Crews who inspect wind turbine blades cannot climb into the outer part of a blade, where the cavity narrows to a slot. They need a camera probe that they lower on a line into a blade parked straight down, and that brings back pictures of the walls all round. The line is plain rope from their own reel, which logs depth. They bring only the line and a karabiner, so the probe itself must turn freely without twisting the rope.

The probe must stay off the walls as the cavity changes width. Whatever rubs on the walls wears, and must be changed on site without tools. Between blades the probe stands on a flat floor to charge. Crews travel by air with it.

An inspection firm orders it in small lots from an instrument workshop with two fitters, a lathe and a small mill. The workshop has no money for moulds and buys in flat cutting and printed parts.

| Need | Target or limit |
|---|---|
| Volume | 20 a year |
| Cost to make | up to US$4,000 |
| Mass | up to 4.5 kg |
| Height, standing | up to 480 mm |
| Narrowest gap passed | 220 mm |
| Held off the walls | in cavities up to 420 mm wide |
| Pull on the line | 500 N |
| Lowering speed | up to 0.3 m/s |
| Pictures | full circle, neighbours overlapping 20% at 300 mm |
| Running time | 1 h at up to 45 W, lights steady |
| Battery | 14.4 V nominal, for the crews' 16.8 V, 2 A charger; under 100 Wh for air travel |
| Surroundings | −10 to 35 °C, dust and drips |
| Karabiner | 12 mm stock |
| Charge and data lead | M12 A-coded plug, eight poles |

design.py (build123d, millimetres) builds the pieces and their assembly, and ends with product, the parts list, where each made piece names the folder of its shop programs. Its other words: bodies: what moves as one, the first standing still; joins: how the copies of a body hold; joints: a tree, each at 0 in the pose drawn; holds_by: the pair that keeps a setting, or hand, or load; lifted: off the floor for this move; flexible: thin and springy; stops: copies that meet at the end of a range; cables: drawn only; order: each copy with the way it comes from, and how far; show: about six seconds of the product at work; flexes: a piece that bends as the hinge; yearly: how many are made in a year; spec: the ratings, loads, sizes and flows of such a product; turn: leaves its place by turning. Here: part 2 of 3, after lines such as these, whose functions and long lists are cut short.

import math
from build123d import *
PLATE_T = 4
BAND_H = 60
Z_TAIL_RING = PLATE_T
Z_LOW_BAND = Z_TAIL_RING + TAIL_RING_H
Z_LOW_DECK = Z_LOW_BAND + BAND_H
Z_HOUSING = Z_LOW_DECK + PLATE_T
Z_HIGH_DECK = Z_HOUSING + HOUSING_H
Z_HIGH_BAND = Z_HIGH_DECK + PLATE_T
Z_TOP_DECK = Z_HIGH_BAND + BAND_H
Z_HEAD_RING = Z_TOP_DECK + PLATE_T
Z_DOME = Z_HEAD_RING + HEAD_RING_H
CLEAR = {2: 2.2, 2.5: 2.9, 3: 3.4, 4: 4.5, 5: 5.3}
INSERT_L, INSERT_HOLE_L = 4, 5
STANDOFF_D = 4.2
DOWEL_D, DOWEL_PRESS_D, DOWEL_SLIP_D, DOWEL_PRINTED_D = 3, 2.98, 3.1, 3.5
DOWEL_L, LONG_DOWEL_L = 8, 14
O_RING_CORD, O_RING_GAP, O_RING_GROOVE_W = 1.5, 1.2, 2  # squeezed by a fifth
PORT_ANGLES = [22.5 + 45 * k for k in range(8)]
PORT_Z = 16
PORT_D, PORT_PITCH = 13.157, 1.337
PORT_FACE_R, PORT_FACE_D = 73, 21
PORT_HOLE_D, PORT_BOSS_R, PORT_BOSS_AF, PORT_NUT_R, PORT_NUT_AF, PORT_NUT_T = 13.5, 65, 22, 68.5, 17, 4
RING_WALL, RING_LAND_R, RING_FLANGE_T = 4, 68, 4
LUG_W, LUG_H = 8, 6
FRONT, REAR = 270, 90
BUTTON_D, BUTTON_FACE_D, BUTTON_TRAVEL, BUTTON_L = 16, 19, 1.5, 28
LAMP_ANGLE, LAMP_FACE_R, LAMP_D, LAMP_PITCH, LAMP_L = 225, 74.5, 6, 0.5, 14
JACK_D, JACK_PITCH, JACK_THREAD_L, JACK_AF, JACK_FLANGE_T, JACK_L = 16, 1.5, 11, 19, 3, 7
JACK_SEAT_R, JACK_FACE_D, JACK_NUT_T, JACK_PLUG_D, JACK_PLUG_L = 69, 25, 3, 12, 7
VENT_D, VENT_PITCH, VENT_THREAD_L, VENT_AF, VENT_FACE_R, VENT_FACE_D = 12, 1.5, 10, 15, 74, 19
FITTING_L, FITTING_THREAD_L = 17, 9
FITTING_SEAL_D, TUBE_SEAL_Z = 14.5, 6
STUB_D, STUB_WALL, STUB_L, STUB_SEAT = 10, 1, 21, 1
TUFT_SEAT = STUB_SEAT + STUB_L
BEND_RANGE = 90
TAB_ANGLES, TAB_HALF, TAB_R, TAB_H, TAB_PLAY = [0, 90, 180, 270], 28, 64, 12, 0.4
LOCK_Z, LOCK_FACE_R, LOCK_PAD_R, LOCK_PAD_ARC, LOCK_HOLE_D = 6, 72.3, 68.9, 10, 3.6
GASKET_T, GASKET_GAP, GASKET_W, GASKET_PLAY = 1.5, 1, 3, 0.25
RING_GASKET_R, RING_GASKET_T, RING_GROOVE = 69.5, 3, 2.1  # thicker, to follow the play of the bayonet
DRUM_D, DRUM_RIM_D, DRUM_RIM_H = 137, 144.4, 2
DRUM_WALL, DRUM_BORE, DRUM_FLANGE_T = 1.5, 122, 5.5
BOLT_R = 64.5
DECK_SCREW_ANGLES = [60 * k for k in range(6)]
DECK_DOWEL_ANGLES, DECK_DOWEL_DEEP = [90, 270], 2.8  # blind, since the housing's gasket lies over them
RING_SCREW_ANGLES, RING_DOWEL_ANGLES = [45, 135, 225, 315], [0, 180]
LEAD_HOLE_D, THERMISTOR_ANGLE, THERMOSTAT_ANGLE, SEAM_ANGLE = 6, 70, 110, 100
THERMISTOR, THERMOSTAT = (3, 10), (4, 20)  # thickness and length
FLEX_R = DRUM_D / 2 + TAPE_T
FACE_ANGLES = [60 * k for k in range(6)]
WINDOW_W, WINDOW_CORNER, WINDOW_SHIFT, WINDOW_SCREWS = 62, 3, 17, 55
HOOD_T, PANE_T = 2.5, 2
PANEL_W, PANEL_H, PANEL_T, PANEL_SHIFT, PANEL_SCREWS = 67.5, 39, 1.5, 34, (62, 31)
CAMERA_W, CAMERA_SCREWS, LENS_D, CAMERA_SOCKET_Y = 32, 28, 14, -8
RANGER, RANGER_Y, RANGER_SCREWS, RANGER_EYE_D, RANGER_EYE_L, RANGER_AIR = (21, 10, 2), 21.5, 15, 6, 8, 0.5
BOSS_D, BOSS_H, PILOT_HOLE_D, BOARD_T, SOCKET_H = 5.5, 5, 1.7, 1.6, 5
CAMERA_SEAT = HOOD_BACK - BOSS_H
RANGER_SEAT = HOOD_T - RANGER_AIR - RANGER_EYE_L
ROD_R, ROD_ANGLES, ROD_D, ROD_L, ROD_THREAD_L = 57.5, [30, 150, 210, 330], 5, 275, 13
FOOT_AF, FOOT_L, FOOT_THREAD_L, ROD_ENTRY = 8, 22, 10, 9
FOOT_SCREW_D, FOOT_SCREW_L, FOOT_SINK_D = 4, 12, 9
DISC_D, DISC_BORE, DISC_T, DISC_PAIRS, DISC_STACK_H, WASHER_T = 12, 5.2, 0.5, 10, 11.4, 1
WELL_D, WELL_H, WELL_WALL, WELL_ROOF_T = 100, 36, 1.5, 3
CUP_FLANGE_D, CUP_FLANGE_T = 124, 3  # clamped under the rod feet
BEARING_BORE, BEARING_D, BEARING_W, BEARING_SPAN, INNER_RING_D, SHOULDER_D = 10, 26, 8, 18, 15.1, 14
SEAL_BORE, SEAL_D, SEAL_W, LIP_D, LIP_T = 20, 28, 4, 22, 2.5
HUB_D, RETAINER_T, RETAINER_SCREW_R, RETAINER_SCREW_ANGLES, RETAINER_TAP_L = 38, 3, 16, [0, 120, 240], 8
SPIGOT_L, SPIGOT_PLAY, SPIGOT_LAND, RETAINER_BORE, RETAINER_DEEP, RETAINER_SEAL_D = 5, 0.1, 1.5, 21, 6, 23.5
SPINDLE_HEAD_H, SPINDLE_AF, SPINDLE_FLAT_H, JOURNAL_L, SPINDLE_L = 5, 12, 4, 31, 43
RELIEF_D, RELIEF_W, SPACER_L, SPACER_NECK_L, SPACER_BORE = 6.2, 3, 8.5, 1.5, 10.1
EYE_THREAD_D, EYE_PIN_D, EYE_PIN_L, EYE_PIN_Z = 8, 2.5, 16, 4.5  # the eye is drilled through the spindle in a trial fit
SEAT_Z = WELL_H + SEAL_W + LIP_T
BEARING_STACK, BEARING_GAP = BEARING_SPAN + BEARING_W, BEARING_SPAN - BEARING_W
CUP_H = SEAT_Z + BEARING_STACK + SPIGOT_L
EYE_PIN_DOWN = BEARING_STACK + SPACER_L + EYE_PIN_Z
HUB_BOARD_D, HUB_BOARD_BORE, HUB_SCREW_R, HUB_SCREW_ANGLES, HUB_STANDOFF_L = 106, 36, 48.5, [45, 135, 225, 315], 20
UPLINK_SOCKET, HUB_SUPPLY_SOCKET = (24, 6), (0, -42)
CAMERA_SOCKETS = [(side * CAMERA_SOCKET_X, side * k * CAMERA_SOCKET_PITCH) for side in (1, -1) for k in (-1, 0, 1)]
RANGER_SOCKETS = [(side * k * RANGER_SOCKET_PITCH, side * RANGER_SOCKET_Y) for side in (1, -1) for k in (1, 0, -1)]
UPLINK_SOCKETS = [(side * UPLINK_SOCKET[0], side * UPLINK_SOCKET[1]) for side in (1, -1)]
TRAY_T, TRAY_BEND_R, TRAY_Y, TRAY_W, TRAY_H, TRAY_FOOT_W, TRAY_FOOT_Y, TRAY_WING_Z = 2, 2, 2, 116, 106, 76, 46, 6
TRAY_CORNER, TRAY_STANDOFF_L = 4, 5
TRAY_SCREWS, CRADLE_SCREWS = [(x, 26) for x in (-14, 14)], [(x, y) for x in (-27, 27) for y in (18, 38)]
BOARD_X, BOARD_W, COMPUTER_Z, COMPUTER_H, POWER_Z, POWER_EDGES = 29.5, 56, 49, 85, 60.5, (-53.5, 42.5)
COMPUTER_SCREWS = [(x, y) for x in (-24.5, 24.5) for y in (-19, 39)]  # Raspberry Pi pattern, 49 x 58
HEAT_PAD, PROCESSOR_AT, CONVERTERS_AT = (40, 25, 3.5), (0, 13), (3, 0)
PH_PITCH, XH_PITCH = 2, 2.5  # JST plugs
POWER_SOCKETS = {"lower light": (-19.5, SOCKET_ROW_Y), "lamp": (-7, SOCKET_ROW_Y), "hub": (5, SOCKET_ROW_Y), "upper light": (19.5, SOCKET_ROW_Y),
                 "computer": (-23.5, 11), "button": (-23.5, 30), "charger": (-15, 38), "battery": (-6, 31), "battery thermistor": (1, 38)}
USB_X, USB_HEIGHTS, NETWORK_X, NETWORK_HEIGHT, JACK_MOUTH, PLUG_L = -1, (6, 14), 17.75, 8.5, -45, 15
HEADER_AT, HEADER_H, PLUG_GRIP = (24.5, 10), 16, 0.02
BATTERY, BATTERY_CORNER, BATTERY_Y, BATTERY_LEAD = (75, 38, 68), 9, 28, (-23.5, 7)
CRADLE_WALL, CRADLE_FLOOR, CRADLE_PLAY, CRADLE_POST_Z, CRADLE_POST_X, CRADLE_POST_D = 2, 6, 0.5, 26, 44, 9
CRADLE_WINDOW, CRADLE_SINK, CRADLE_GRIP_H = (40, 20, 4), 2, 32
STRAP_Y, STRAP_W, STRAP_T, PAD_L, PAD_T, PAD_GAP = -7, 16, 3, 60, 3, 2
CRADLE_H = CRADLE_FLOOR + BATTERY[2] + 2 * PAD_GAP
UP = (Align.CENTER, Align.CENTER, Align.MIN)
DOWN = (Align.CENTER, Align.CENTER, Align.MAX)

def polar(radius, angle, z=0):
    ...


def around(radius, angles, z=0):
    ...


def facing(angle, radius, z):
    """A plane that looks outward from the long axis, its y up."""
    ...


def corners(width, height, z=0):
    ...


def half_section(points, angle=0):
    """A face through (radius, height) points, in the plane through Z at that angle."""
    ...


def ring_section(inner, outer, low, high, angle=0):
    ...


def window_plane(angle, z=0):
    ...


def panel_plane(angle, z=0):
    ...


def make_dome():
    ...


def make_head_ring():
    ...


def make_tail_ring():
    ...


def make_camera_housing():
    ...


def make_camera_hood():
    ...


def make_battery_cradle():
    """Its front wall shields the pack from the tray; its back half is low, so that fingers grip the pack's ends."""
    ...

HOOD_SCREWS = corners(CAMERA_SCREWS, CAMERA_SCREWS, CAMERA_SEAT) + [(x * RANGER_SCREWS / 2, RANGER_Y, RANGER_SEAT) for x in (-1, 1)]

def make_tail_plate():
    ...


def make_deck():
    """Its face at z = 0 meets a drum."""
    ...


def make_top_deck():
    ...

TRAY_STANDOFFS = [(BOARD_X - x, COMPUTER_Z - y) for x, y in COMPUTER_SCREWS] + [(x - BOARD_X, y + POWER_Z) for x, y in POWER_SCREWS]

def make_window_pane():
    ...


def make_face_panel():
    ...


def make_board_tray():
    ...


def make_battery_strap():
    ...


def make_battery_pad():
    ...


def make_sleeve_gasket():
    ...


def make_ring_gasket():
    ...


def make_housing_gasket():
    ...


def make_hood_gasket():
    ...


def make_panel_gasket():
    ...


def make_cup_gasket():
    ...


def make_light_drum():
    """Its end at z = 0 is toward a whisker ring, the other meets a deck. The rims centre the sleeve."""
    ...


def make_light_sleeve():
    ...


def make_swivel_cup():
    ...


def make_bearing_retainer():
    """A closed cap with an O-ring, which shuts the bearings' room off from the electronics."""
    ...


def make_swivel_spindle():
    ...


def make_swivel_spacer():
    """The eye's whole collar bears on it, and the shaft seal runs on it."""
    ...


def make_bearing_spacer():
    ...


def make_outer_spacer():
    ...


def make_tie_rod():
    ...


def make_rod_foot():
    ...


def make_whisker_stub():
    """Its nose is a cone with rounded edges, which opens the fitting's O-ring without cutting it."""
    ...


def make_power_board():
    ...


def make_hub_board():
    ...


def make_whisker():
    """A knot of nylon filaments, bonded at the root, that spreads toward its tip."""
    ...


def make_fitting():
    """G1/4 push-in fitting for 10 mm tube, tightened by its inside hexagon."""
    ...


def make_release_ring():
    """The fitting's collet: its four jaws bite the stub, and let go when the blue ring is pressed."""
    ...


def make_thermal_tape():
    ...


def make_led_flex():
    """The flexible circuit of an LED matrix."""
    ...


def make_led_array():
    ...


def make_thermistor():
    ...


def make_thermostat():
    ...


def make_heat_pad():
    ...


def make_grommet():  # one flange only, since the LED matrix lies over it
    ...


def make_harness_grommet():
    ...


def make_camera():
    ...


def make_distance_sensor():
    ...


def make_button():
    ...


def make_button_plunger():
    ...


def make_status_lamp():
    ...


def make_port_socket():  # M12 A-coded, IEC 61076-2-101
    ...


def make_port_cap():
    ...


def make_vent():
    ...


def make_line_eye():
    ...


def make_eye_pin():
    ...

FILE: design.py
def make_shaft_seal():
    """Its lip faces the well, and is drawn 0.2 into the spacer."""
    outside, lip = SEAL_D / 2 + 0.1, SEAL_BORE / 2 - 0.2
    with BuildPart() as seal:
        revolve(half_section([(outside, 0), (outside, SEAL_W), (lip + 0.8, SEAL_W), (lip, 1.2), (lip + 0.7, 0.4), (lip + 1.7, 0.4),
                              (lip + 1.7, SEAL_W - 1.2), (outside - 1.2, SEAL_W - 1.2), (outside - 1.2, 0)]), Axis.Z)
    return seal.part


def make_disc_springs():
    """Ten cones of two discs each, face to face and back to back, as they stand under the nut."""
    inner, outer, step = DISC_BORE / 2, DISC_D / 2, DISC_STACK_H / DISC_PAIRS
    cone = step - 2 * DISC_T
    with BuildPart() as stack:
        revolve(ring_section(inner, outer, 0, DISC_STACK_H), Axis.Z)
        for k in range(DISC_PAIRS + 1):
            shut, gaping = (outer - 0.8, inner) if k % 2 else (inner + 0.8, outer)
            revolve(half_section([(shut, k * step), (gaping, k * step - cone), (gaping, k * step + cone)]), Axis.Z, mode=Mode.SUBTRACT)
    return stack.part


def make_inner_ring():
    with BuildPart() as ring:
        revolve(ring_section(BEARING_BORE / 2, INNER_RING_D / 2, 0, BEARING_W), Axis.Z)
    return ring.part


def make_outer_ring():
    with BuildPart() as ring:
        revolve(ring_section(INNER_RING_D / 2 + 0.05, BEARING_D / 2, 0, BEARING_W), Axis.Z)
        chamfer(ring.edges().filter_by(GeomType.CIRCLE).group_by(SortBy.RADIUS)[-1], 0.3)
    return ring.part


def make_battery():
    with BuildPart() as battery:
        with BuildSketch():
            RectangleRounded(*BATTERY[:2], BATTERY_CORNER)
        extrude(amount=BATTERY[2])
        fillet(battery.edges().filter_by(Plane.XY), 1.5)
    return battery.part


def make_computer():
    with BuildPart() as computer:
        with BuildSketch():
            RectangleRounded(BOARD_W, COMPUTER_H, 3)
            with Locations(*COMPUTER_SCREWS):
                Circle(2.7 / 2, mode=Mode.SUBTRACT)
        extrude(amount=BOARD_T)
        mouth = (Align.CENTER, Align.MIN, Align.MIN)
        with Locations((USB_X, JACK_MOUTH, BOARD_T), (USB_X - 18, JACK_MOUTH, BOARD_T)):
            Box(14, 17.5, 16.5, align=mouth)
        with Locations((NETWORK_X, JACK_MOUTH, BOARD_T)):
            Box(16, 21, 13.5, align=mouth)
        with Locations(*[(x, JACK_MOUTH, z) for x in (USB_X, USB_X - 18) for z in USB_HEIGHTS]):
            Box(12, 18, 4.5, mode=Mode.SUBTRACT)
        with Locations((NETWORK_X, JACK_MOUTH, NETWORK_HEIGHT)):
            Box(11.7, 24, 8, mode=Mode.SUBTRACT)
        # Pin header with its plug, and processor with its heat sink
        with Locations((*HEADER_AT, BOARD_T)):
            Box(5, 51, HEADER_H - BOARD_T, align=UP)
        with Locations((*PROCESSOR_AT, BOARD_T)):
            Box(15, 15, 4, align=UP)
            with GridLocations(3.5, 0, 5, 1):
                Box(1, 15, 10, align=UP)
    return computer.part


def plug(nose, grip):
    with BuildPart() as body:
        Box(nose[0] + PLUG_GRIP, nose[1], nose[2] + PLUG_GRIP, align=(Align.CENTER, Align.MIN, Align.CENTER))
        Box(grip[0], PLUG_L, grip[1], align=(Align.CENTER, Align.MAX, Align.CENTER))
    return body.part


def make_usb_plug():
    return plug((12, 9, 4.5), (15, 7.5))


def make_network_plug():
    return plug((11.7, 12, 8), (13, 10))


# Standard parts


def screw(d, length, head, key):
    """head: its outline from the bearing face up to the axis; key: across the socket's flats."""
    top = head[-1][1]
    with BuildPart() as body:
        revolve(half_section([(0, -length), (0.38 * d, -length), (d / 2, 0.12 * d - length), *head]), Axis.Z)
        with BuildSketch(Plane.XY.offset(top)):
            RegularPolygon(key / 2, 6, major_radius=False)
        extrude(amount=-0.4 * d, mode=Mode.SUBTRACT)
    return body.part


def cap_screw(length):
    return screw(3, length, [(1.5, 0), (2.75, 0), (2.75, 2.7), (2.5, 3), (0, 3)], 2.5)


def button_screw(d, length):
    radius, height, key = {2.5: (2.35, 1.4, 1.5), 3: (2.85, 1.65, 2)}[d]
    return screw(d, length, [(d / 2, 0), (radius, 0), (radius, 0.15 * height), (0.85 * radius, 0.55 * height), (0.45 * radius, height), (0, height)], key)


def pan_screw(d, length, radius, height):
    with BuildPart() as body:
        revolve(half_section([(0, -length), (0.3 * d, -length), (d / 2, 0.3 * d - length), (d / 2, 0), (radius, 0), (radius, height / 2),
                              (0.6 * radius, height), (0, height)]), Axis.Z)
        with Locations((0, 0, height)), PolarLocations(0, 2, 0, 180):
            Box(radius, 0.5, height / 2, align=DOWN, mode=Mode.SUBTRACT)
    return body.part


def tube(bore, outside, low, high):
    with BuildPart() as body:
        revolve(ring_section(bore / 2, outside / 2, low, high), Axis.Z)
    return body.part


def o_ring(bore):
    with BuildPart() as ring:
        Torus((bore + O_RING_CORD) / 2, O_RING_CORD / 2)
    return ring.part


def insert(d):
    return tube(d, d + 1, -INSERT_L, 0)


def dowel(length):
    with BuildPart() as pin:
        Cylinder(DOWEL_D / 2, length, align=UP)
        chamfer(pin.edges().filter_by(GeomType.CIRCLE), 0.3)
    return pin.part


def make_foot_screw():
    return screw(FOOT_SCREW_D, FOOT_SCREW_L, [(FOOT_SCREW_D / 2, (FOOT_SCREW_D - FOOT_SINK_D) / 2), (FOOT_SINK_D / 2, 0), (0, 0)], 2.5)


def thin_nut(d, across, height):
    with BuildPart() as nut:
        with BuildSketch():
            RegularPolygon(across / 2, 6, major_radius=False)
            Circle(d / 2, mode=Mode.SUBTRACT)
        extrude(amount=height)
    return nut.part


def make_rod_nut():
    with BuildPart() as nut:
        with BuildSketch():
            RegularPolygon(4, 6, major_radius=False)
        extrude(amount=4.7)
        Cylinder(3.6, 6.2, align=UP)
        Hole(ROD_D / 2)
    return nut.part


# Where things stand in the probe
FLIP = Rot(0, 180, 0)
DRUMS = [Pos(0, 0, Z_LOW_BAND), Pos(0, 0, Z_TOP_DECK) * FLIP]
PORTS = [facing(angle, PORT_FACE_R, z + PORT_Z).location for z in (Z_TAIL_RING, Z_HEAD_RING) for angle in PORT_ANGLES]
WINDOWS = [window_plane(angle, Z_HOUSING).location for angle in FACE_ANGLES]
PANELS = [panel_plane(angle, Z_HOUSING).location for angle in FACE_ANGLES]
BUTTON = facing(FRONT, PORT_FACE_R, Z_HEAD_RING + PORT_Z).location
LAMP = facing(LAMP_ANGLE, LAMP_FACE_R, Z_TAIL_RING + PORT_Z).location
CUP = Pos(0, 0, PLATE_T)
SPINDLE = CUP * Pos(0, 0, SEAT_Z + BEARING_STACK)
DECKS = [Pos(0, 0, Z_LOW_DECK), Pos(0, 0, Z_HIGH_BAND) * FLIP]
JACK = facing(REAR, JACK_SEAT_R, Z_HEAD_RING + PORT_Z).location
VENT = facing(REAR, VENT_FACE_R, Z_TAIL_RING + PORT_Z).location
HUB = Pos(0, 0, Z_HIGH_DECK + HUB_STANDOFF_L)
TRAY_BACK = Plane.XZ.shift_origin((0, 0, Z_HEAD_RING)).offset(-TRAY_Y - TRAY_T).location
COMPUTER = TRAY_BACK * Pos(BOARD_X, COMPUTER_Z, TRAY_STANDOFF_L) * Rot(0, 0, 180)
POWER = TRAY_BACK * Pos(-BOARD_X, POWER_Z, TRAY_STANDOFF_L)
CRADLE = Pos(0, BATTERY_Y, Z_HEAD_RING + TRAY_T)
PAD_PLACES = [(STRAP_Y, CRADLE_H - PAD_T), *[(y - BATTERY_Y, CRADLE_FLOOR) for x, y in CRADLE_SCREWS if x > 0]]  # under the strap, and over the screws
Z_FOOT = PLATE_T + CUP_FLANGE_T

if __name__ == "__main__":
    fitting, release_ring, stub, whisker = make_fitting(), make_release_ring(), make_whisker_stub(), make_whisker()
    drum, sleeve, flex, leds, thermistor, grommet = make_light_drum(), make_light_sleeve(), make_led_flex(), make_led_array(), make_thermistor(), make_grommet()
    tape, pad, thermostat, heat_pad = make_thermal_tape(), make_battery_pad(), make_thermostat(), make_heat_pad()
    fitting_seal, tube_seal, discs = o_ring(FITTING_SEAL_D), o_ring(STUB_D + O_RING_GAP - O_RING_CORD), make_disc_springs()
    hood, pane, panel, camera, ranger = make_camera_hood(), make_window_pane(), make_face_panel(), make_camera(), make_distance_sensor()
    sleeve_gasket, ring_gasket, housing_gasket = make_sleeve_gasket(), make_ring_gasket(), make_housing_gasket()
    deck, rod, foot, foot_screw, rod_nut, usb_plug = make_deck(), make_tie_rod(), make_rod_foot(), make_foot_screw(), make_rod_nut(), make_usb_plug()
    inner_ring, outer_ring, pin, long_pin = make_inner_ring(), make_outer_ring(), dowel(DOWEL_L), dowel(LONG_DOWEL_L)
    m3x6, m3x8, m3x10, cap_m3x8, cap_m3x16 = button_screw(3, 6), button_screw(3, 8), button_screw(3, 10), cap_screw(8), cap_screw(16)
    window_screw, board_screw, panel_screw, camera_screw = button_screw(2.5, 8), button_screw(2.5, 6), pan_screw(2, 5, 2, 1.6), pan_screw(2.2, 6.5, 2.1, 1.8)
    window_insert, panel_insert, m3_insert, washer = insert(2.5), insert(2), insert(3), tube(CLEAR[5], 10, 0, WASHER_T)
    hub_standoff, tray_standoff = tube(3, STANDOFF_D, 0, HUB_STANDOFF_L), tube(2.5, STANDOFF_D, 0, TRAY_STANDOFF_L)
    port_nut = thin_nut(PORT_D, PORT_NUT_AF, PORT_NUT_T)
    hood_gasket, panel_gasket = make_hood_gasket(), make_panel_gasket()
    squeeze, ring_squeeze = GASKET_T - GASKET_GAP, RING_GASKET_T - RING_GROOVE
    assembly = Compound(children=[
        make_tail_plate(),  # Tail plate-1
        CUP * make_swivel_cup(),  # Swivel cup-1
        CUP * Pos(0, 0, -squeeze) * make_cup_gasket(),  # Cup gasket-1
        *[CUP * Pos(0, 0, SEAT_Z + k * BEARING_SPAN) * outer_ring for k in range(2)],  # Bearing outer ring
        *[CUP * Pos(0, 0, SEAT_Z + k * BEARING_SPAN) * inner_ring for k in range(2)],  # Bearing inner ring
        CUP * Pos(0, 0, SEAT_Z + BEARING_W) * make_bearing_spacer(),  # Bearing spacer-1
        CUP * Pos(0, 0, SEAT_Z + BEARING_W) * make_outer_spacer(),  # Outer spacer-1
        CUP * Pos(0, 0, CUP_H) * make_bearing_retainer(),  # Bearing retainer-1
        CUP * Pos(0, 0, CUP_H - SPIGOT_LAND - O_RING_GROOVE_W / 2) * o_ring(RETAINER_SEAL_D),  # Retainer seal-1
        CUP * Pos(0, 0, WELL_H) * make_shaft_seal(),  # Shaft seal-1
        SPINDLE * make_swivel_spindle(),  # Swivel spindle-1
        CUP * Pos(0, 0, SEAT_Z - SPACER_L) * make_swivel_spacer(),  # Swivel spacer-1
        CUP * Pos(0, 0, SEAT_Z - SPACER_L) * make_line_eye(),  # Line eye-1
        SPINDLE * Pos(0, 0, -EYE_PIN_DOWN) * Rot(0, 90, 0) * make_eye_pin(),  # Eye pin-1
        *[CUP * Pos(at) * cap_m3x8 for at in around(RETAINER_SCREW_R, RETAINER_SCREW_ANGLES, CUP_H + RETAINER_T)],  # Retainer screw
        *[Pos(polar(ROD_R, angle, Z_FOOT)) * Rot(0, 0, angle + 30) * foot for angle in ROD_ANGLES],  # Rod foot
        *[Pos(at) * FLIP * foot_screw for at in around(ROD_R, ROD_ANGLES)],  # Foot screw
        *[Pos(at) * rod for at in around(ROD_R, ROD_ANGLES, Z_FOOT + FOOT_L - ROD_ENTRY)],  # Tie rod
        *[Pos(at) * washer for at in around(ROD_R, ROD_ANGLES, Z_HEAD_RING)],  # Rod washer
        *[Pos(at) * discs for at in around(ROD_R, ROD_ANGLES, Z_HEAD_RING + WASHER_T)],  # Disc springs
        *[Pos(at) * rod_nut for at in around(ROD_R, ROD_ANGLES, Z_HEAD_RING + WASHER_T + DISC_STACK_H)],  # Rod nut
        Pos(0, 0, Z_TAIL_RING) * make_tail_ring(),  # Tail ring-1
        LAMP * make_status_lamp(),  # Status lamp-1
        LAMP * Pos(0, 0, RING_LAND_R - LAMP_FACE_R) * FLIP * thin_nut(LAMP_D, 10, 3),  # Lamp nut-1
        VENT * make_vent(),  # Vent-1
        VENT * Pos(0, 0, PORT_NUT_R - VENT_FACE_R) * FLIP * Rot(0, 0, 30) * thin_nut(VENT_D, VENT_AF, PORT_NUT_T),  # Vent nut-1
        *[Pos(at) * FLIP * m3x10 for at in around(BOLT_R, RING_SCREW_ANGLES, Z_LOW_BAND - RING_FLANGE_T)],  # Tail ring screw
        *[place * drum for place in DRUMS],  # Light drum
        *[place * tape for place in DRUMS],  # Thermal tape
        *[place * flex for place in DRUMS],  # LED flex
        *[place * leds for place in DRUMS],  # LED array
        *[place * thermistor for place in DRUMS],  # Thermistor
        *[place * thermostat for place in DRUMS],  # Thermostat
        *[place * facing(REAR, DRUM_D / 2 - DRUM_WALL, BAND_H / 2).location * grommet for place in DRUMS],  # Grommet
        *[Pos(0, 0, z + GASKET_GAP) * sleeve for z in (Z_LOW_BAND, Z_HIGH_BAND)],  # Light sleeve
        *[Pos(0, 0, z + dz) * sleeve_gasket for z in (Z_LOW_BAND, Z_HIGH_BAND) for dz in (-squeeze, BAND_H - GASKET_GAP)],  # Sleeve gasket
        *[Pos(0, 0, z) * ring_gasket for z in (Z_TAIL_RING - ring_squeeze, Z_HEAD_RING - ring_squeeze, Z_DOME - RING_GROOVE)],  # Ring gasket
        *[Pos(0, 0, z) * housing_gasket for z in (Z_HOUSING - squeeze, Z_HIGH_DECK - GASKET_GAP)],  # Housing gasket
        *[Pos(at) * pin for at in around(BOLT_R, RING_DOWEL_ANGLES, Z_LOW_BAND + DRUM_FLANGE_T - DOWEL_L)],  # Dowel
        *[place * Pos(at) * pin for place in DRUMS for at in around(BOLT_R, DECK_DOWEL_ANGLES, BAND_H - DRUM_FLANGE_T)],  # Dowel
        *[Pos(at) * long_pin for z in (0, Z_TOP_DECK - DRUM_FLANGE_T) for at in around(BOLT_R, RING_DOWEL_ANGLES, z)],  # Long dowel
        *[place * deck for place in DECKS],  # Deck
        *[place * Pos(at) * m3x10 for place in DRUMS for at in around(BOLT_R, DECK_SCREW_ANGLES, BAND_H + PLATE_T)],  # Deck screw
        Pos(0, 0, Z_HOUSING) * make_camera_housing(),  # Camera housing-1
        *[place * Pos(0, 0, -GASKET_GAP) * hood_gasket for place in WINDOWS],  # Hood gasket
        *[place * hood for place in WINDOWS],  # Camera hood
        *[place * Pos(0, 0, HOOD_T) * pane for place in WINDOWS],  # Window pane
        *[place * Pos(0, 0, CAMERA_SEAT) * camera for place in WINDOWS],  # Camera
        *[place * Pos(0, RANGER_Y, RANGER_SEAT) * ranger for place in WINDOWS],  # Distance sensor
        *[place * Pos(x, y, z - BOARD_T) * FLIP * camera_screw for place in WINDOWS for x, y, z in HOOD_SCREWS],  # Camera screw
        *[place * Pos(at) * window_insert for place in WINDOWS for at in corners(WINDOW_SCREWS, WINDOW_SCREWS)],  # Window insert
        *[place * Pos(at) * window_screw for place in WINDOWS for at in corners(WINDOW_SCREWS, WINDOW_SCREWS, HOOD_T + PANE_T)],  # Window screw
        *[place * Pos(0, 0, -GASKET_GAP) * panel_gasket for place in PANELS],  # Panel gasket
        *[place * panel for place in PANELS],  # Face panel
        *[place * Pos(at) * panel_insert for place in PANELS for at in corners(*PANEL_SCREWS)],  # Panel insert
        *[place * Pos(at) * panel_screw for place in PANELS for at in corners(*PANEL_SCREWS, PANEL_T)],  # Panel screw
        HUB * make_hub_board(),  # Hub board-1
        HUB * make_harness_grommet(),  # Harness grommet-1
        *[Pos(at) * hub_standoff for at in around(HUB_SCREW_R, HUB_SCREW_ANGLES, Z_HIGH_DECK)],  # Hub standoff
        *[HUB * Pos(at) * m3x6 for at in around(HUB_SCREW_R, HUB_SCREW_ANGLES, BOARD_T)],  # Hub screw
        Pos(0, 0, Z_TOP_DECK) * make_top_deck(),  # Top deck-1
        Pos(0, 0, Z_HEAD_RING) * make_head_ring(),  # Head ring-1
        *[Pos(at) * cap_m3x16 for at in around(BOLT_R, RING_SCREW_ANGLES, Z_HEAD_RING + LUG_H)],  # Head ring screw
        BUTTON * make_button(),  # Button-1
        BUTTON * make_button_plunger(),  # Button plunger-1
        BUTTON * Pos(0, 0, RING_LAND_R - PORT_FACE_R) * FLIP * thin_nut(BUTTON_D, 19, 3),  # Button nut-1
        JACK * make_port_socket(),  # Port socket-1
        JACK * Pos(0, 0, PORT_FACE_R - JACK_SEAT_R) * thin_nut(JACK_D, JACK_AF, JACK_NUT_T),  # Socket nut-1
        JACK * Pos(0, 0, JACK_THREAD_L) * make_port_cap(),  # Port cap-1
        Pos(0, 0, Z_HEAD_RING) * make_board_tray(),  # Board tray-1
        *[Pos(*at, Z_HEAD_RING + TRAY_T) * m3x6 for at in TRAY_SCREWS],  # Tray screw
        *[board * Pos(*at, (TRAY_T - TRAY_STANDOFF_L) / 2) * heat_pad for board, at in ((COMPUTER, PROCESSOR_AT), (POWER, CONVERTERS_AT))],  # Heat pad
        *[TRAY_BACK * Pos(at) * tray_standoff for at in TRAY_STANDOFFS],  # Tray standoff
        *[TRAY_BACK * Pos(*at, TRAY_STANDOFF_L + BOARD_T) * board_screw for at in TRAY_STANDOFFS],  # Board screw
        COMPUTER * make_computer(),  # Computer-1
        *[COMPUTER * Pos(USB_X, JACK_MOUTH, z) * usb_plug for z in USB_HEIGHTS],  # USB plug
        COMPUTER * Pos(NETWORK_X, JACK_MOUTH, NETWORK_HEIGHT) * make_network_plug(),  # Network plug-1
        POWER * make_power_board(),  # Power board-1
        CRADLE * make_battery_cradle(),  # Battery cradle-1
        *[Pos(*at, Z_HEAD_RING + TRAY_T + CRADLE_FLOOR - CRADLE_SINK) * m3x10 for at in CRADLE_SCREWS],  # Cradle screw
        CRADLE * Pos(0, 0, CRADLE_FLOOR + PAD_GAP) * make_battery(),  # Battery-1
        *[CRADLE * Pos(0, y, z) * pad for y, z in PAD_PLACES],  # Battery pad
        CRADLE * Pos(0, STRAP_Y, CRADLE_H) * make_battery_strap(),  # Battery strap-1
        *[CRADLE * Pos(x * CRADLE_POST_X, STRAP_Y, CRADLE_H) * m3_insert for x in (-1, 1)],  # Strap insert
        *[CRADLE * Pos(x * CRADLE_POST_X, STRAP_Y, CRADLE_H + STRAP_T) * m3x8 for x in (-1, 1)],  # Strap screw
        Pos(0, 0, Z_DOME) * make_dome(),  # Dome-1
        facing(REAR, LOCK_PAD_R, Z_DOME + LOCK_Z).location * m3_insert,  # Lock insert-1
        facing(REAR, LOCK_FACE_R, Z_DOME + LOCK_Z).location * m3x8,  # Lock screw-1
        *[place * fitting for place in PORTS],  # Fitting
        *[place * release_ring for place in PORTS],  # Release ring
        *[place * Pos(0, 0, O_RING_GAP / 2) * fitting_seal for place in PORTS],  # Fitting seal
        *[place * Pos(0, 0, TUBE_SEAL_Z) * tube_seal for place in PORTS],  # Tube seal
        *[place * Pos(0, 0, PORT_NUT_R - PORT_FACE_R) * FLIP * port_nut for place in PORTS],  # Port nut
        *[place * Pos(0, 0, STUB_SEAT) * stub for place in PORTS],  # Whisker stub
        *[place * Pos(0, 0, TUFT_SEAT) * whisker for place in PORTS],  # Whisker
    ])


def copies(name, first, last=None):
    """Name-1 to Name-first, or Name-first to Name-last."""
    return [f"{name}-{k}" for k in (range(first, last + 1) if last else range(1, first + 1))]


def nth_set(name, k, size):
    return copies(name, k * size + 1, (k + 1) * size)


def put(names, way, travel):
    return {"put": [names] if isinstance(names, str) else names, "from": [round(v, 6) for v in way], "travel": travel}


def first(name):
    return {"put": [name]}


def made(folder, material, finish, **more):
    return {"folder": folder, "material": material, "finish": finish, **more}


def thread(male, d, pitch, start, end):
    return {"male": male, "d": d, "pitch": pitch, "from": list(start), "to": list(end)}


def spot(place, x, y, z):
    return (place * Pos(x, y, z)).position


def cable(d, finish, *way):
    """A cable along straight runs, each corner bent to a little over three diameters."""
    points = [Vector(p) for p in way]
    heads = [(b - a).normalized() for a, b in zip(points, points[1:])]
    through = [(points[0], heads[0])]
    for corner, before, after in zip(points[1:], heads, heads[1:]):
        back = 3.3 * d * math.tan(math.radians(before.get_angle(after)) / 2)
        through += [(corner - before * back, before), (corner + after * back, after)]
    through.append((points[-1], heads[-1]))
    return {"d": d, "finish": finish, "through": [["probe", [round(v, 2) for v in at], [round(v, 4) for v in head]] for at, head in through]}


def pair(d, apart, *way, pins=None):
    """A red and a black wire, side by side along one way. pins: from the red wire's pin to the black one's, in the plug at its end."""
    gaps = [apart] * (len(way) - 2) + [apart if pins is None else pins] * 2
    return [cable(d, f"{colour} rubber", *[Vector(p) + gap * side / 2 for p, gap in zip(way, gaps)]) for colour, side in (("red", -1), ("black", 1))]


def raised(point, z):
    return Vector(point.X, point.Y, z)


def socket(name, across=0, out=0):
    """A point on the back of a plug on the power board, or so far in front of it."""
    x, y = POWER_SOCKETS[name]
    return spot(POWER, x + across, y, BOARD_T + 9 + out)


def to_socket_row(name, across, x):
    """The way of a lead from under the top deck, through its window at x, into the power board's lower row."""
    front = socket(name, across, 14)
    return [Vector(x, front.Y, Z_TOP_DECK - 6), Vector(x, front.Y, front.Z), socket(name, across, 4), socket(name, across)]


def up_the_axis(start, lane, top, end):
    """The way of a lead from the tail past the swivel, and through the decks and the hub board."""
    return [*start, raised(start[-1], Z_LOW_DECK - 10), (*lane, Z_HOUSING + 10), (*lane, top), *end]


def to_hub(d, finish, angle, y, seat, lane, end, arch):
    """From the back of a camera or distance sensor up through the hub board's bore, and in an arch down into its socket."""
    start = spot(WINDOWS[FACE_ANGLES.index(angle)], 0, y, seat - BOARD_T - SOCKET_H)
    top = spot(HUB, *end, arch)
    return cable(d, finish, start, raised(lane, start.Z), raised(lane, top.Z), top, spot(HUB, *end, BOARD_T + SOCKET_H))


def drum_lead(k, angle, radius, z=0, inner=40):
    """Where a lead leaves the inside of a drum, and a point further in."""
    return [spot(DRUMS[k], *polar(r, angle, BAND_H / 2 + z)) for r in (radius, inner)]


def light_leads(k, onward):
    """The wires of one drum. onward gives the rest of a wire's way from its start and its pin. The plus wire runs through the thermostat."""
    inside = DRUM_D / 2 - DRUM_WALL
    switch = inside - THERMOSTAT[0]
    return [cable(1.5, "red rubber", *drum_lead(k, REAR, FLEX_R, 0.8, 52), *reversed(drum_lead(k, THERMOSTAT_ANGLE, switch, 5, 52))),
            cable(1.5, "red rubber", *onward(drum_lead(k, THERMOSTAT_ANGLE, switch, -5), 3)),
            cable(1.5, "black rubber", *onward(drum_lead(k, REAR, FLEX_R, -0.8), 2)),
            *[cable(1, "grey rubber", *onward(drum_lead(k, THERMISTOR_ANGLE - 1 + 2 * pin, inside - THERMISTOR[0]), pin)) for pin in (0, 1)]]


def from_lower_drum(start, pin):
    return up_the_axis(start, (3 - 2 * pin, 2), Z_TOP_DECK - 18 - 4 * pin, to_socket_row("lower light", XH_PITCH * (pin - 1.5), 2 * pin - 36))


def from_upper_drum(start, pin):
    return [*start, raised(start[-1], Z_TOP_DECK - 6), *to_socket_row("upper light", XH_PITCH * (pin - 1.5), 2 * pin - 13)]


def from_port(side, across):
    """The way of a lead from the port round one end of the battery to the front, above the bayonet's tabs."""
    high = Z_DOME + TAB_H + 10
    return [spot(JACK, across, 0, -JACK_L), spot(JACK, across, 0, -JACK_L - 11), *around(62.5, [REAR - side * 30 * k for k in (1, 2, 3, 4)], high)]


def into_computer(x, height, rise, down_at):
    """From the front, over the computer's upper edge and down into a plug."""
    end = spot(COMPUTER, x, JACK_MOUTH - PLUG_L, height)
    return [Vector(*down_at, end.Z + rise), end + Z * rise, end]


def from_battery(across, name):
    """From the pack's top over the tray into a socket."""
    start, over = spot(CRADLE, BATTERY_LEAD[0] + across, BATTERY_LEAD[1], CRADLE_H - PAD_GAP), Z_HEAD_RING + TRAY_H + 12
    return [start, raised(start, over), raised(socket(name, 0, 11), over), socket(name, 0, 11), socket(name)]


X, Y, Z = Vector(1, 0, 0), Vector(0, 1, 0), Vector(0, 0, 1)
OUTWARD = [polar(1, angle) for angle in PORT_ANGLES * 2]
FACE_WAYS = around(1, FACE_ANGLES)

LAMP_LEAD = [spot(LAMP, 0, 0, -LAMP_L), spot(LAMP, 0, 0, -LAMP_L - 4.5), polar(LAMP_FACE_R - LAMP_L - 4.5, LAMP_ANGLE, Z_LOW_BAND + 20),
             polar(35, LAMP_ANGLE, Z_LOW_BAND + 35)]
UPLINK_WAYS = [((22, -40), 15, Z_TOP_DECK - 10), ((31, -36), 10.5, Z_TOP_DECK - 15)]  # where each comes down, its rise over the plug, its height in the drum
ALUMINIUM, STAINLESS = "aluminium 6061-T6", "stainless steel 303"
FITTING = "push-in fitting G1/4 for 10 mm tube, nickel-plated brass, with collet, release ring and O-rings"
MATRIX = "flexible LED matrix 24 V 33 W, white 5700 K, 4 mm pitch, 432 x 56"
BEARING = "stainless ball bearing 6000-2RS, 10 x 26 x 8, sealed on both sides"
SEALING = "sealing screw with an O-ring under its head"
SWITCH = "push button switch 16 mm, momentary, sealed, stainless, 24 V 2 A"


EYE_BODY = ["Line eye-1", "Eye pin-1", "Swivel spindle-1", "Swivel spacer-1", "Bearing spacer-1", *copies("Bearing inner ring", 2)]
PROBE_COUNTS = {
    1: ["Tail plate", "Swivel cup", "Cup gasket", "Bearing retainer", "Retainer seal", "Shaft seal", "Tail ring", "Status lamp", "Lamp nut", "Vent",
        "Vent nut", "Camera housing", "Hub board", "Top deck", "Head ring", "Button", "Button nut", "Port socket", "Socket nut", "Port cap",
        "Board tray", "Computer", "Network plug", "Power board", "Battery cradle", "Battery", "Battery strap", "Dome", "Lock insert", "Lock screw",
        "Harness grommet", "Outer spacer"],
    2: ["Bearing outer ring", "Light drum", "LED flex", "LED array", "Thermistor", "Thermostat", "Grommet", "Light sleeve", "Housing gasket", "Deck",
        "Thermal tape", "USB plug", "Strap insert", "Strap screw", "Tray screw", "Heat pad"],
    3: ["Retainer screw", "Ring gasket", "Battery pad"],
    4: ["Rod foot", "Foot screw", "Tie rod", "Rod washer", "Disc springs", "Rod nut", "Tail ring screw", "Sleeve gasket", "Hub standoff", "Hub screw",
        "Head ring screw", "Cradle screw", "Long dowel"],
    6: ["Camera hood", "Window pane", "Camera", "Distance sensor", "Face panel", "Hood gasket", "Panel gasket", "Dowel"],
    8: ["Tray standoff", "Board screw"],
    12: ["Deck screw"],
    16: ["Fitting", "Release ring", "Fitting seal", "Tube seal", "Port nut", "Whisker stub"],
    24: ["Window insert", "Window screw", "Panel insert", "Panel screw"],
    36: ["Camera screw"],
}
PROBE_BODY = [copy for count, names in PROBE_COUNTS.items() for name in names for copy in copies(name, count)]


def ring_steps(ring, ports):
    return [first(ring), *[step for k in ports for step in (
        put(f"Port nut-{k + 1}", -OUTWARD[k], 12),
        put([f"{part}-{k + 1}" for part in ("Fitting", "Release ring", "Fitting seal", "Tube seal")], OUTWARD[k], 15))]]


def drum_steps(k, outer_dowels, way):
    return [first(f"Light drum-{k}"), put(outer_dowels, -way, 15), put(nth_set("Dowel", k, 2), way, 15), put(f"Grommet-{k}", -Y, 10),
            put([f"Thermistor-{k}", f"Thermostat-{k}"], -Y, 10), {"put": [f"Thermal tape-{k}"], "in_place": "wound"},
            {"put": [f"LED flex-{k}", f"LED array-{k}"], "in_place": "wound"}]


def sweep(angle):
    """All whiskers bent alike: positive is toward the tail."""
    return {f"whisker {k}": angle for k in range(1, len(PORTS) + 1)}


product = {
    "name": "Whiskered camera probe for the inside of wind turbine blades",
    "yearly": 20,
    "pieces": {
        "Dome": made("dome", "PA12", "#747876 plastic"),
        "Head ring": made("head_ring", "PA12", "#45484a plastic"),
        "Tail ring": made("tail_ring", "PA12", "black plastic"),
        "Camera housing": made("camera_housing", "PA12", "black plastic"),
        "Camera hood": made("camera_hood", "PA12", "black plastic"),
        "Battery cradle": made("battery_cradle", "PA12", "grey plastic"),
        "Tail plate": made("tail_plate", ALUMINIUM, "aluminium"),
        "Deck": made("deck", ALUMINIUM, "aluminium"),
        "Top deck": made("top_deck", ALUMINIUM, "aluminium"),
        "Window pane": made("window_pane", "acrylic", "clear"),
        "Face panel": made("face_panel", "aluminium 5052-H32", "black anodise"),
        "Bearing retainer": made("bearing_retainer", ALUMINIUM, "aluminium"),
        "Board tray": made("board_tray", "aluminium 5052-H32", "aluminium"),
        "Battery strap": made("battery_strap", "aluminium 5052-H32", "aluminium"),
        "Battery pad": made("battery_pad", "foam", "black foam"),
        "Sleeve gasket": made("sleeve_gasket", "foam", "black foam"),
        "Ring gasket": made("ring_gasket", "foam", "black foam"),
        "Housing gasket": made("housing_gasket", "foam", "black foam"),
        "Hood gasket": made("hood_gasket", "foam", "black foam"),
        "Panel gasket": made("panel_gasket", "foam", "black foam"),
        "Cup gasket": made("cup_gasket", "foam", "black foam"),
        "Light drum": made("light_drum", ALUMINIUM, "black anodise"),
        "Light sleeve": made("light_sleeve", "acrylic", "clear"),
        "Swivel cup": made("swivel_cup", ALUMINIUM, "aluminium"),
        "Swivel spindle": made("swivel_spindle", "stainless steel 17-4PH H1025", "stainless steel",
                               threads=[thread(True, EYE_THREAD_D, 1.25, (0, 0, -SPINDLE_L), (0, 0, -JOURNAL_L - RELIEF_W))]),
        "Bearing spacer": made("bearing_spacer", STAINLESS, "stainless steel"),
        "Outer spacer": made("outer_spacer", STAINLESS, "stainless steel"),
        "Swivel spacer": made("swivel_spacer", STAINLESS, "stainless steel"),
        "Tie rod": made("tie_rod", STAINLESS, "stainless steel",
                        threads=[thread(True, ROD_D, 0.8, (0, 0, z), (0, 0, z + ROD_THREAD_L)) for z in (0, ROD_L - ROD_THREAD_L)]),
        "Rod foot": made("rod_foot", STAINLESS, "stainless steel",
                         threads=[thread(False, ROD_D, 0.8, (0, 0, FOOT_L), (0, 0, FOOT_L - FOOT_THREAD_L)),
                                  thread(False, FOOT_SCREW_D, 0.7, (0, 0, 0), (0, 0, FOOT_THREAD_L - 2))]),
        "Whisker stub": made("whisker_stub", "PA6", "#7f98d0 plastic"),
        "Power board": made("power_board", "FR4", "green"),
        "Hub board": made("hub_board", "FR4", "green"),
        "Whisker": {"bought": "nylon brush filament 0.8 mm, knot of 61, cut to length", "material": "PA6", "finish": "#7f98d0 plastic", "grams": 6},
        "Fitting": {"bought": FITTING, "material": "brass", "finish": "nickel", "grams": 24,
                    "threads": [thread(True, PORT_D, PORT_PITCH, (0, 0, 0), (0, 0, -FITTING_THREAD_L))]},
        "Port nut": {"bought": "lock nut G1/4, nickel-plated brass", "material": "brass", "finish": "nickel",
                     "threads": [thread(False, PORT_D, PORT_PITCH, (0, 0, 0), (0, 0, PORT_NUT_T))]},
        "Release ring": {"bought": FITTING, "material": "acetal (POM)", "finish": "#0a8cc0 plastic", "grams": 1, "flexible": True},
        "Fitting seal": {"bought": FITTING, "material": "rubber NBR", "finish": "black rubber"},
        "Tube seal": {"bought": FITTING, "material": "rubber NBR", "finish": "black rubber"},
        "Thermal tape": {"bought": "double-sided thermal pad tape 0.2 mm, 1.5 W/mK", "finish": "white plastic", "grams": 8, "flexible": True},
        "LED flex": {"bought": MATRIX, "finish": "#4a483c plastic", "grams": 18, "flexible": True},
        "LED array": {"bought": MATRIX, "finish": "#fbfbe8 plastic", "grams": 24, "flexible": True},
        "Thermistor": {"bought": "NTC thermistor 10 k, surface sensor with lead", "finish": "black plastic", "grams": 2},
        "Thermostat": {"bought": "bimetal thermostat, opens at 70 C, 24 V 3 A, with leads", "finish": "white plastic", "grams": 2},
        "Heat pad": {"bought": "soft silicone thermal pad 40 x 25 x 3.5, 5 W/mK", "material": "silicone", "finish": "#8a8f98 rubber", "grams": 10},
        "Grommet": {"bought": "flanged rubber grommet for a 6 mm hole", "material": "rubber EPDM", "finish": "black rubber"},
        "Harness grommet": {"bought": "slit rubber grommet for a 36 mm hole, bore 32", "material": "rubber EPDM", "finish": "black rubber"},
        "Camera": {"bought": "USB board camera 32 x 32, 8 MP, 5 V 1 W, with trigger input, JPEG stills by bulk transfer and 130 degree M12 lens",
                   "finish": "black plastic", "grams": 16},
        "Distance sensor": {"bought": "time-of-flight distance sensor module, I2C, 3.3 V 0.06 W", "finish": "black plastic", "grams": 2},
        "Button": {"bought": SWITCH, "finish": "stainless steel", "grams": 14, "threads": [thread(True, BUTTON_D, 1, (0, 0, 0), (0, 0, -20))]},
        "Button plunger": {"bought": SWITCH, "finish": "stainless steel", "grams": 3},
        "Button nut": {"bought": "panel nut M16x1", "material": "brass", "finish": "nickel", "threads": [thread(False, BUTTON_D, 1, (0, 0, 0), (0, 0, 3))]},
        "Status lamp": {"bought": "LED panel indicator 6 mm, white, sealed, 5 V 0.1 W", "finish": "white plastic", "grams": 3,
                        "threads": [thread(True, LAMP_D, LAMP_PITCH, (0, 0, 0), (0, 0, -LAMP_L))]},
        "Lamp nut": {"bought": "panel nut M6x0.5", "material": "brass", "finish": "nickel", "threads": [thread(False, LAMP_D, LAMP_PITCH, (0, 0, 0), (0, 0, 3))]},
        "Port socket": {"bought": "M12 panel socket, rear mounting M16x1.5 with seal, 8 poles, 30 V 2 A, with leads", "finish": "nickel", "grams": 15,
                        "threads": [thread(True, JACK_D, JACK_PITCH, (0, 0, 0), (0, 0, JACK_THREAD_L)),
                                    thread(False, JACK_PLUG_D, 1, (0, 0, JACK_THREAD_L), (0, 0, JACK_THREAD_L - JACK_PLUG_L - 1))]},
        "Socket nut": {"bought": "panel nut M16x1.5", "material": "brass", "finish": "nickel",
                       "threads": [thread(False, JACK_D, JACK_PITCH, (0, 0, 0), (0, 0, JACK_NUT_T))]},
        "Port cap": {"bought": "M12 sealing cap, fluted", "material": "PA6", "finish": "black plastic",
                     "threads": [thread(True, JACK_PLUG_D, 1, (0, 0, 0), (0, 0, -JACK_PLUG_L))]},
        "Vent": {"bought": "membrane vent plug M12x1.5 with seal, IP67", "material": "PA6", "finish": "black plastic",
                 "threads": [thread(True, VENT_D, VENT_PITCH, (0, 0, 0), (0, 0, -VENT_THREAD_L))]},
        "Vent nut": {"bought": "lock nut M12x1.5, nickel-plated brass", "material": "brass", "finish": "nickel",
                     "threads": [thread(False, VENT_D, VENT_PITCH, (0, 0, 0), (0, 0, PORT_NUT_T))]},
        "Line eye": {"bought": "eye nut DIN 582 M8, stainless A2", "material": "stainless steel 304", "finish": "stainless steel",
                     "threads": [thread(False, EYE_THREAD_D, 1.25, (0, 0, 0), (0, 0, -8.5))]},
        "Eye pin": {"bought": "slotted spring pin ISO 8752 2.5 x 16, stainless", "material": "stainless spring steel 301", "finish": "stainless steel"},
        "Shaft seal": {"bought": "radial shaft seal DIN 3760 20 x 28 x 4", "material": "rubber NBR", "finish": "black rubber"},
        "Retainer seal": {"bought": "ORING 23.5x1.5", "material": "rubber NBR", "finish": "black rubber"},
        "Disc springs": {"bought": "disc springs 12 x 5.2 x 0.5, stack of twenty as ten pairs in series, 14 long when free", "material": "stainless spring steel 301",
                         "finish": "stainless steel"},
        "Battery": {"bought": "lithium-ion battery pack 4S2P 14.4 V 6.7 Ah, 10 A, with thermistor lead, and a protection board that cuts off at 60 C "
                              "and lets it charge only from 0 to 45 C", "finish": "#2a5db0 plastic", "grams": 400},
        "Computer": {"bought": "single-board computer 85 x 56, 5 V 6 W, two USB host controllers, with heat sink and flash memory",
                     "finish": "#1f7a3a plastic", "grams": 52},
        "USB plug": {"bought": "USB-A plug, moulded on its lead", "finish": "black plastic", "grams": 4},
        "Network plug": {"bought": "RJ45 plug with latch and boot", "finish": "grey plastic", "grams": 3},
        "Bearing outer ring": {"bought": BEARING, "finish": "stainless steel", "grams": 14},
        "Bearing inner ring": {"bought": BEARING, "finish": "stainless steel", "grams": 5},
        **{name: {"bought": size, "finish": "stainless steel"} for name, size in {
            "Retainer screw": "ISO4762 M3x8", "Foot screw": f"ISO10642 M4x12 {SEALING}", "Rod washer": "ISO7089 M5", "Rod nut": "ISO7040 M5",
            "Tail ring screw": "ISO7380 M3x10", "Deck screw": f"ISO7380 M3x10 {SEALING}", "Head ring screw": "ISO4762 M3x16",
            "Window screw": "ISO7380 M2.5x8", "Panel screw": "ISO7045 M2x5", "Camera screw": "TAPPING 2.2x6.5", "Hub screw": "ISO7380 M3x6",
            "Board screw": "ISO7380 M2.5x6", "Tray screw": "ISO7380 M3x6", "Cradle screw": "ISO7380 M3x10", "Strap screw": "ISO7380 M3x8",
            "Lock screw": f"ISO7380 M3x8 {SEALING}", "Dowel": "ISO2338 3x8", "Long dowel": "ISO2338 3x14", "Hub standoff": "STANDOFF M3x20",
            "Tray standoff": "STANDOFF M2.5x5"}.items()},
        "Window insert": {"bought": "INSERT M2.5x4"},
        "Panel insert": {"bought": "INSERT M2x4"},
        "Strap insert": {"bought": "INSERT M3x4"},
        "Lock insert": {"bought": "INSERT M3x4"},
    },
    "joins": [
        *[[rod, foot, "glue"] for rod, foot in zip(copies("Tie rod", 4), copies("Rod foot", 4))],
        ["Line eye-1", "Swivel spindle-1", "glue"],
        ["Socket nut-1", "Port socket-1", "glue"],
        ["Lamp nut-1", "Status lamp-1", "glue"],
        ["Button nut-1", "Button-1", "glue"],
        *[[name, "Camera housing-1", "press"] for name in copies("Window insert", 24) + copies("Panel insert", 24)],
        *[[name, "Battery cradle-1", "press"] for name in copies("Strap insert", 2)],
        ["Lock insert-1", "Head ring-1", "press"],
        *[[name, "Deck-2", "press"] for name in copies("Hub standoff", 4)],
        *[[name, "Board tray-1", "press"] for name in copies("Tray standoff", 8)],
        *[[name, "Computer-1", "press"] for name in [*copies("USB plug", 2), "Network plug-1"]],
        *[[name, "Tail plate-1", "press"] for name in copies("Long dowel", 2)],
        *[[name, "Light drum-1", "press"] for name in copies("Dowel", 4)],
        *[[name, "Light drum-2", "press"] for name in copies("Dowel", 5, 6) + copies("Long dowel", 3, 4)],
        ["Eye pin-1", "Swivel spindle-1", "press"],
        ["Shaft seal-1", "Swivel cup-1", "press"],
        *[[f"Grommet-{k}", f"Light drum-{k}", "press"] for k in (1, 2)],
        ["Harness grommet-1", "Hub board-1", "snap"],
        *[[f"{name}-{k}", f"Light drum-{k}", "glue"] for name in ("Thermal tape", "Thermistor", "Thermostat") for k in (1, 2)],
        *[[f"LED flex-{k}", f"Thermal tape-{k}", "glue"] for k in (1, 2)],
        *[[pane, hood, "glue"] for pane, hood in zip(copies("Window pane", 6), copies("Camera hood", 6))],
        *[[name, "Battery-1", "glue"] for name in copies("Battery pad", 3)],
        # Gaskets and heat pads stick by their own adhesive
        *[[name, f"Light sleeve-{k + 1}", "glue"] for k in range(2) for name in nth_set("Sleeve gasket", k, 2)],
        *[[name, ring, "glue"] for name, ring in zip(copies("Ring gasket", 3), ("Tail ring-1", "Head ring-1", "Head ring-1"))],
        *[[name, "Camera housing-1", "glue"] for name in copies("Housing gasket", 2) + copies("Hood gasket", 6) + copies("Panel gasket", 6)],
        ["Cup gasket-1", "Swivel cup-1", "glue"],
        *[[name, "Board tray-1", "glue"] for name in copies("Heat pad", 2)],
        *[[tuft, stub, "glue"] for tuft, stub in zip(copies("Whisker", 16), copies("Whisker stub", 16))],
        *[[stub, collet, "clamp"] for stub, collet in zip(copies("Whisker stub", 16), copies("Release ring", 16))],
    ],
    # The line holds the eye and the probe spins freely under it; no axis has a motor.
    # Each set of stills carries its heading, from gyro and compass, and its time, by which the reel's log gives its depth.
    "bodies": {"eye": EYE_BODY, "probe": PROBE_BODY, "button": ["Button plunger-1"],
               **{f"whisker {k}": [f"Whisker-{k}"] for k in range(1, len(PORTS) + 1)}},
    "joints": [
        {"name": "spin", "type": "hinge", "on": "eye", "moves": "probe", "at": [0, 0, PLATE_T + SEAT_Z + BEARING_STACK / 2], "axis": [0, 0, 1]},
        # The button is momentary: the spring inside it holds the plunger out
        {"name": "button", "type": "slide", "on": "probe", "moves": "button", "at": list(BUTTON.position), "axis": [0, 1, 0],
         "range": [0, BUTTON_TRAVEL], "holds_by": ["Button-1", "Button plunger-1"]},
        *[{"name": f"whisker {k}", "type": "hinge", "on": "probe", "moves": f"whisker {k}", "at": list(spot(place, 0, 0, TUFT_SEAT)),
           "axis": list(Z.cross(way)), "range": [-BEND_RANGE, BEND_RANGE], "flexes": f"Whisker-{k}", "lifted": k <= len(PORT_ANGLES)}
          for k, (place, way) in enumerate(zip(PORTS, OUTWARD), 1)],
    ],
    "stops": [{"joint": "button", "at": BUTTON_TRAVEL, "between": ["Button plunger-1", "Button-1"]}],
    # Rails: 14.4 V from the battery, 10 A fuse, 8 A at most; 24 V 2.8 A from the step-up converter, a 2 A fuse for each light; 5 V 3 A from the
    # step-down converter, fused for computer (3 A), hub board (2 A), each camera (0.5 A) and lamp (0.1 A); 3.3 V from a regulator on each board.
    # The button switches on; a second press has the computer close its files and switch off; held for six seconds it cuts all power by itself.
    # Each LED matrix has its own transistor, and a thermostat in its plus wire; the thermistors of drums and battery have a converter input each.
    # Cameras take power, data and a common trigger from the hub board, distance sensors hang on its bus switch. Twice a second the lights flash for
    # 50 ms and all six cameras expose; each of the two USB buses then brings three stills of 2 MB in 0.17 s.
    # The port brings the charger (16.8 V 2 A, 3 A fuse) to the power board and the network to the computer.
    # Each lead belongs to one sub-assembly and gets its plug there. Plugs differ by family or number of poles unless their pins are alike, and all
    # pass the decks' bores, the hub board's grommet and the top deck's window. Only the computer's plugs are drawn
    "cables": [
        *pair(2.5, X * 5, *from_battery(0, "battery")),
        *pair(1, X * 1.25, *from_battery(8, "battery thermistor")),
        *pair(1.2, X * 2, spot(BUTTON, 0, 0, -BUTTON_L), spot(BUTTON, 0, 0, -BUTTON_L - 6), socket("button", 0, 12), socket("button")),
        # Charger: plus on pin 1, ground on pin 2
        *pair(1.5, -Z * 2 - X * 1.5, *from_port(-1, 2), socket("charger", 0, 18), socket("charger"), pins=-X * XH_PITCH),
        cable(3, "grey rubber", *from_port(1, -2), (12, -36, Z_DOME + 30), *into_computer(NETWORK_X, NETWORK_HEIGHT, 11, (12, -36))),
        cable(1.5, "grey rubber", socket("computer"), socket("computer", 0, 12), spot(COMPUTER, *HEADER_AT, 23), spot(COMPUTER, *HEADER_AT, HEADER_H)),
        cable(3, "black rubber", spot(HUB, *HUB_SUPPLY_SOCKET, 10), spot(HUB, *HUB_SUPPLY_SOCKET, 22), raised(socket("hub", 0, 15), Z_TOP_DECK - 4),
              socket("hub", 0, 15), socket("hub")),
        *[cable(3, "black rubber", spot(HUB, *at, BOARD_T + SOCKET_H), (*at, z), (*down_at, z), *into_computer(USB_X, height, rise, down_at))
          for at, height, (down_at, rise, z) in zip(reversed(UPLINK_SOCKETS), USB_HEIGHTS, UPLINK_WAYS)],
        *light_leads(0, from_lower_drum),
        *light_leads(1, from_upper_drum),
        # Status lamp: plus on pin 1, switched return on pin 3; pin 2 stays empty
        *pair(1, X * 1.6, *up_the_axis(LAMP_LEAD, (0, -3), Z_TOP_DECK - 20, to_socket_row("lamp", 0, -27)), pins=X * 2 * PH_PITCH),
        *[to_hub(3, "black rubber", angle, CAMERA_SOCKET_Y, CAMERA_SEAT, polar(12.5, angle), end, 22)
          for angle, end in zip(FACE_ANGLES[-1:] + FACE_ANGLES[:-1], CAMERA_SOCKETS)],
        *[to_hub(2, "grey rubber", angle, RANGER_Y, RANGER_SEAT, polar(11, angle + 30), end, 14) for angle, end in zip(FACE_ANGLES, RANGER_SOCKETS)],
    ],
    "order": [
        {"group": "retainer", "steps": [first("Bearing retainer-1"), put("Retainer seal-1", -Z, 10)]},
        {"group": "swivel", "steps": [
            first("Swivel cup-1"), put("Shaft seal-1", -Z, 50),
            put(["Bearing outer ring-1", "Bearing inner ring-1"], Z, 35), put(["Bearing spacer-1", "Outer spacer-1"], Z, 30),
            put(["Bearing outer ring-2", "Bearing inner ring-2"], Z, 20), put("Swivel spindle-1", Z, 55),
            put("Swivel spacer-1", -Z, 50), put("Line eye-1", -Z, 45), {"put": ["Eye pin-1"], "path": [[20, 0, 0], [0, 0, -45]]},
            put("@retainer", Z, 10), put(copies("Retainer screw", 3), Z, 15), put("Cup gasket-1", -Z, 10)]},
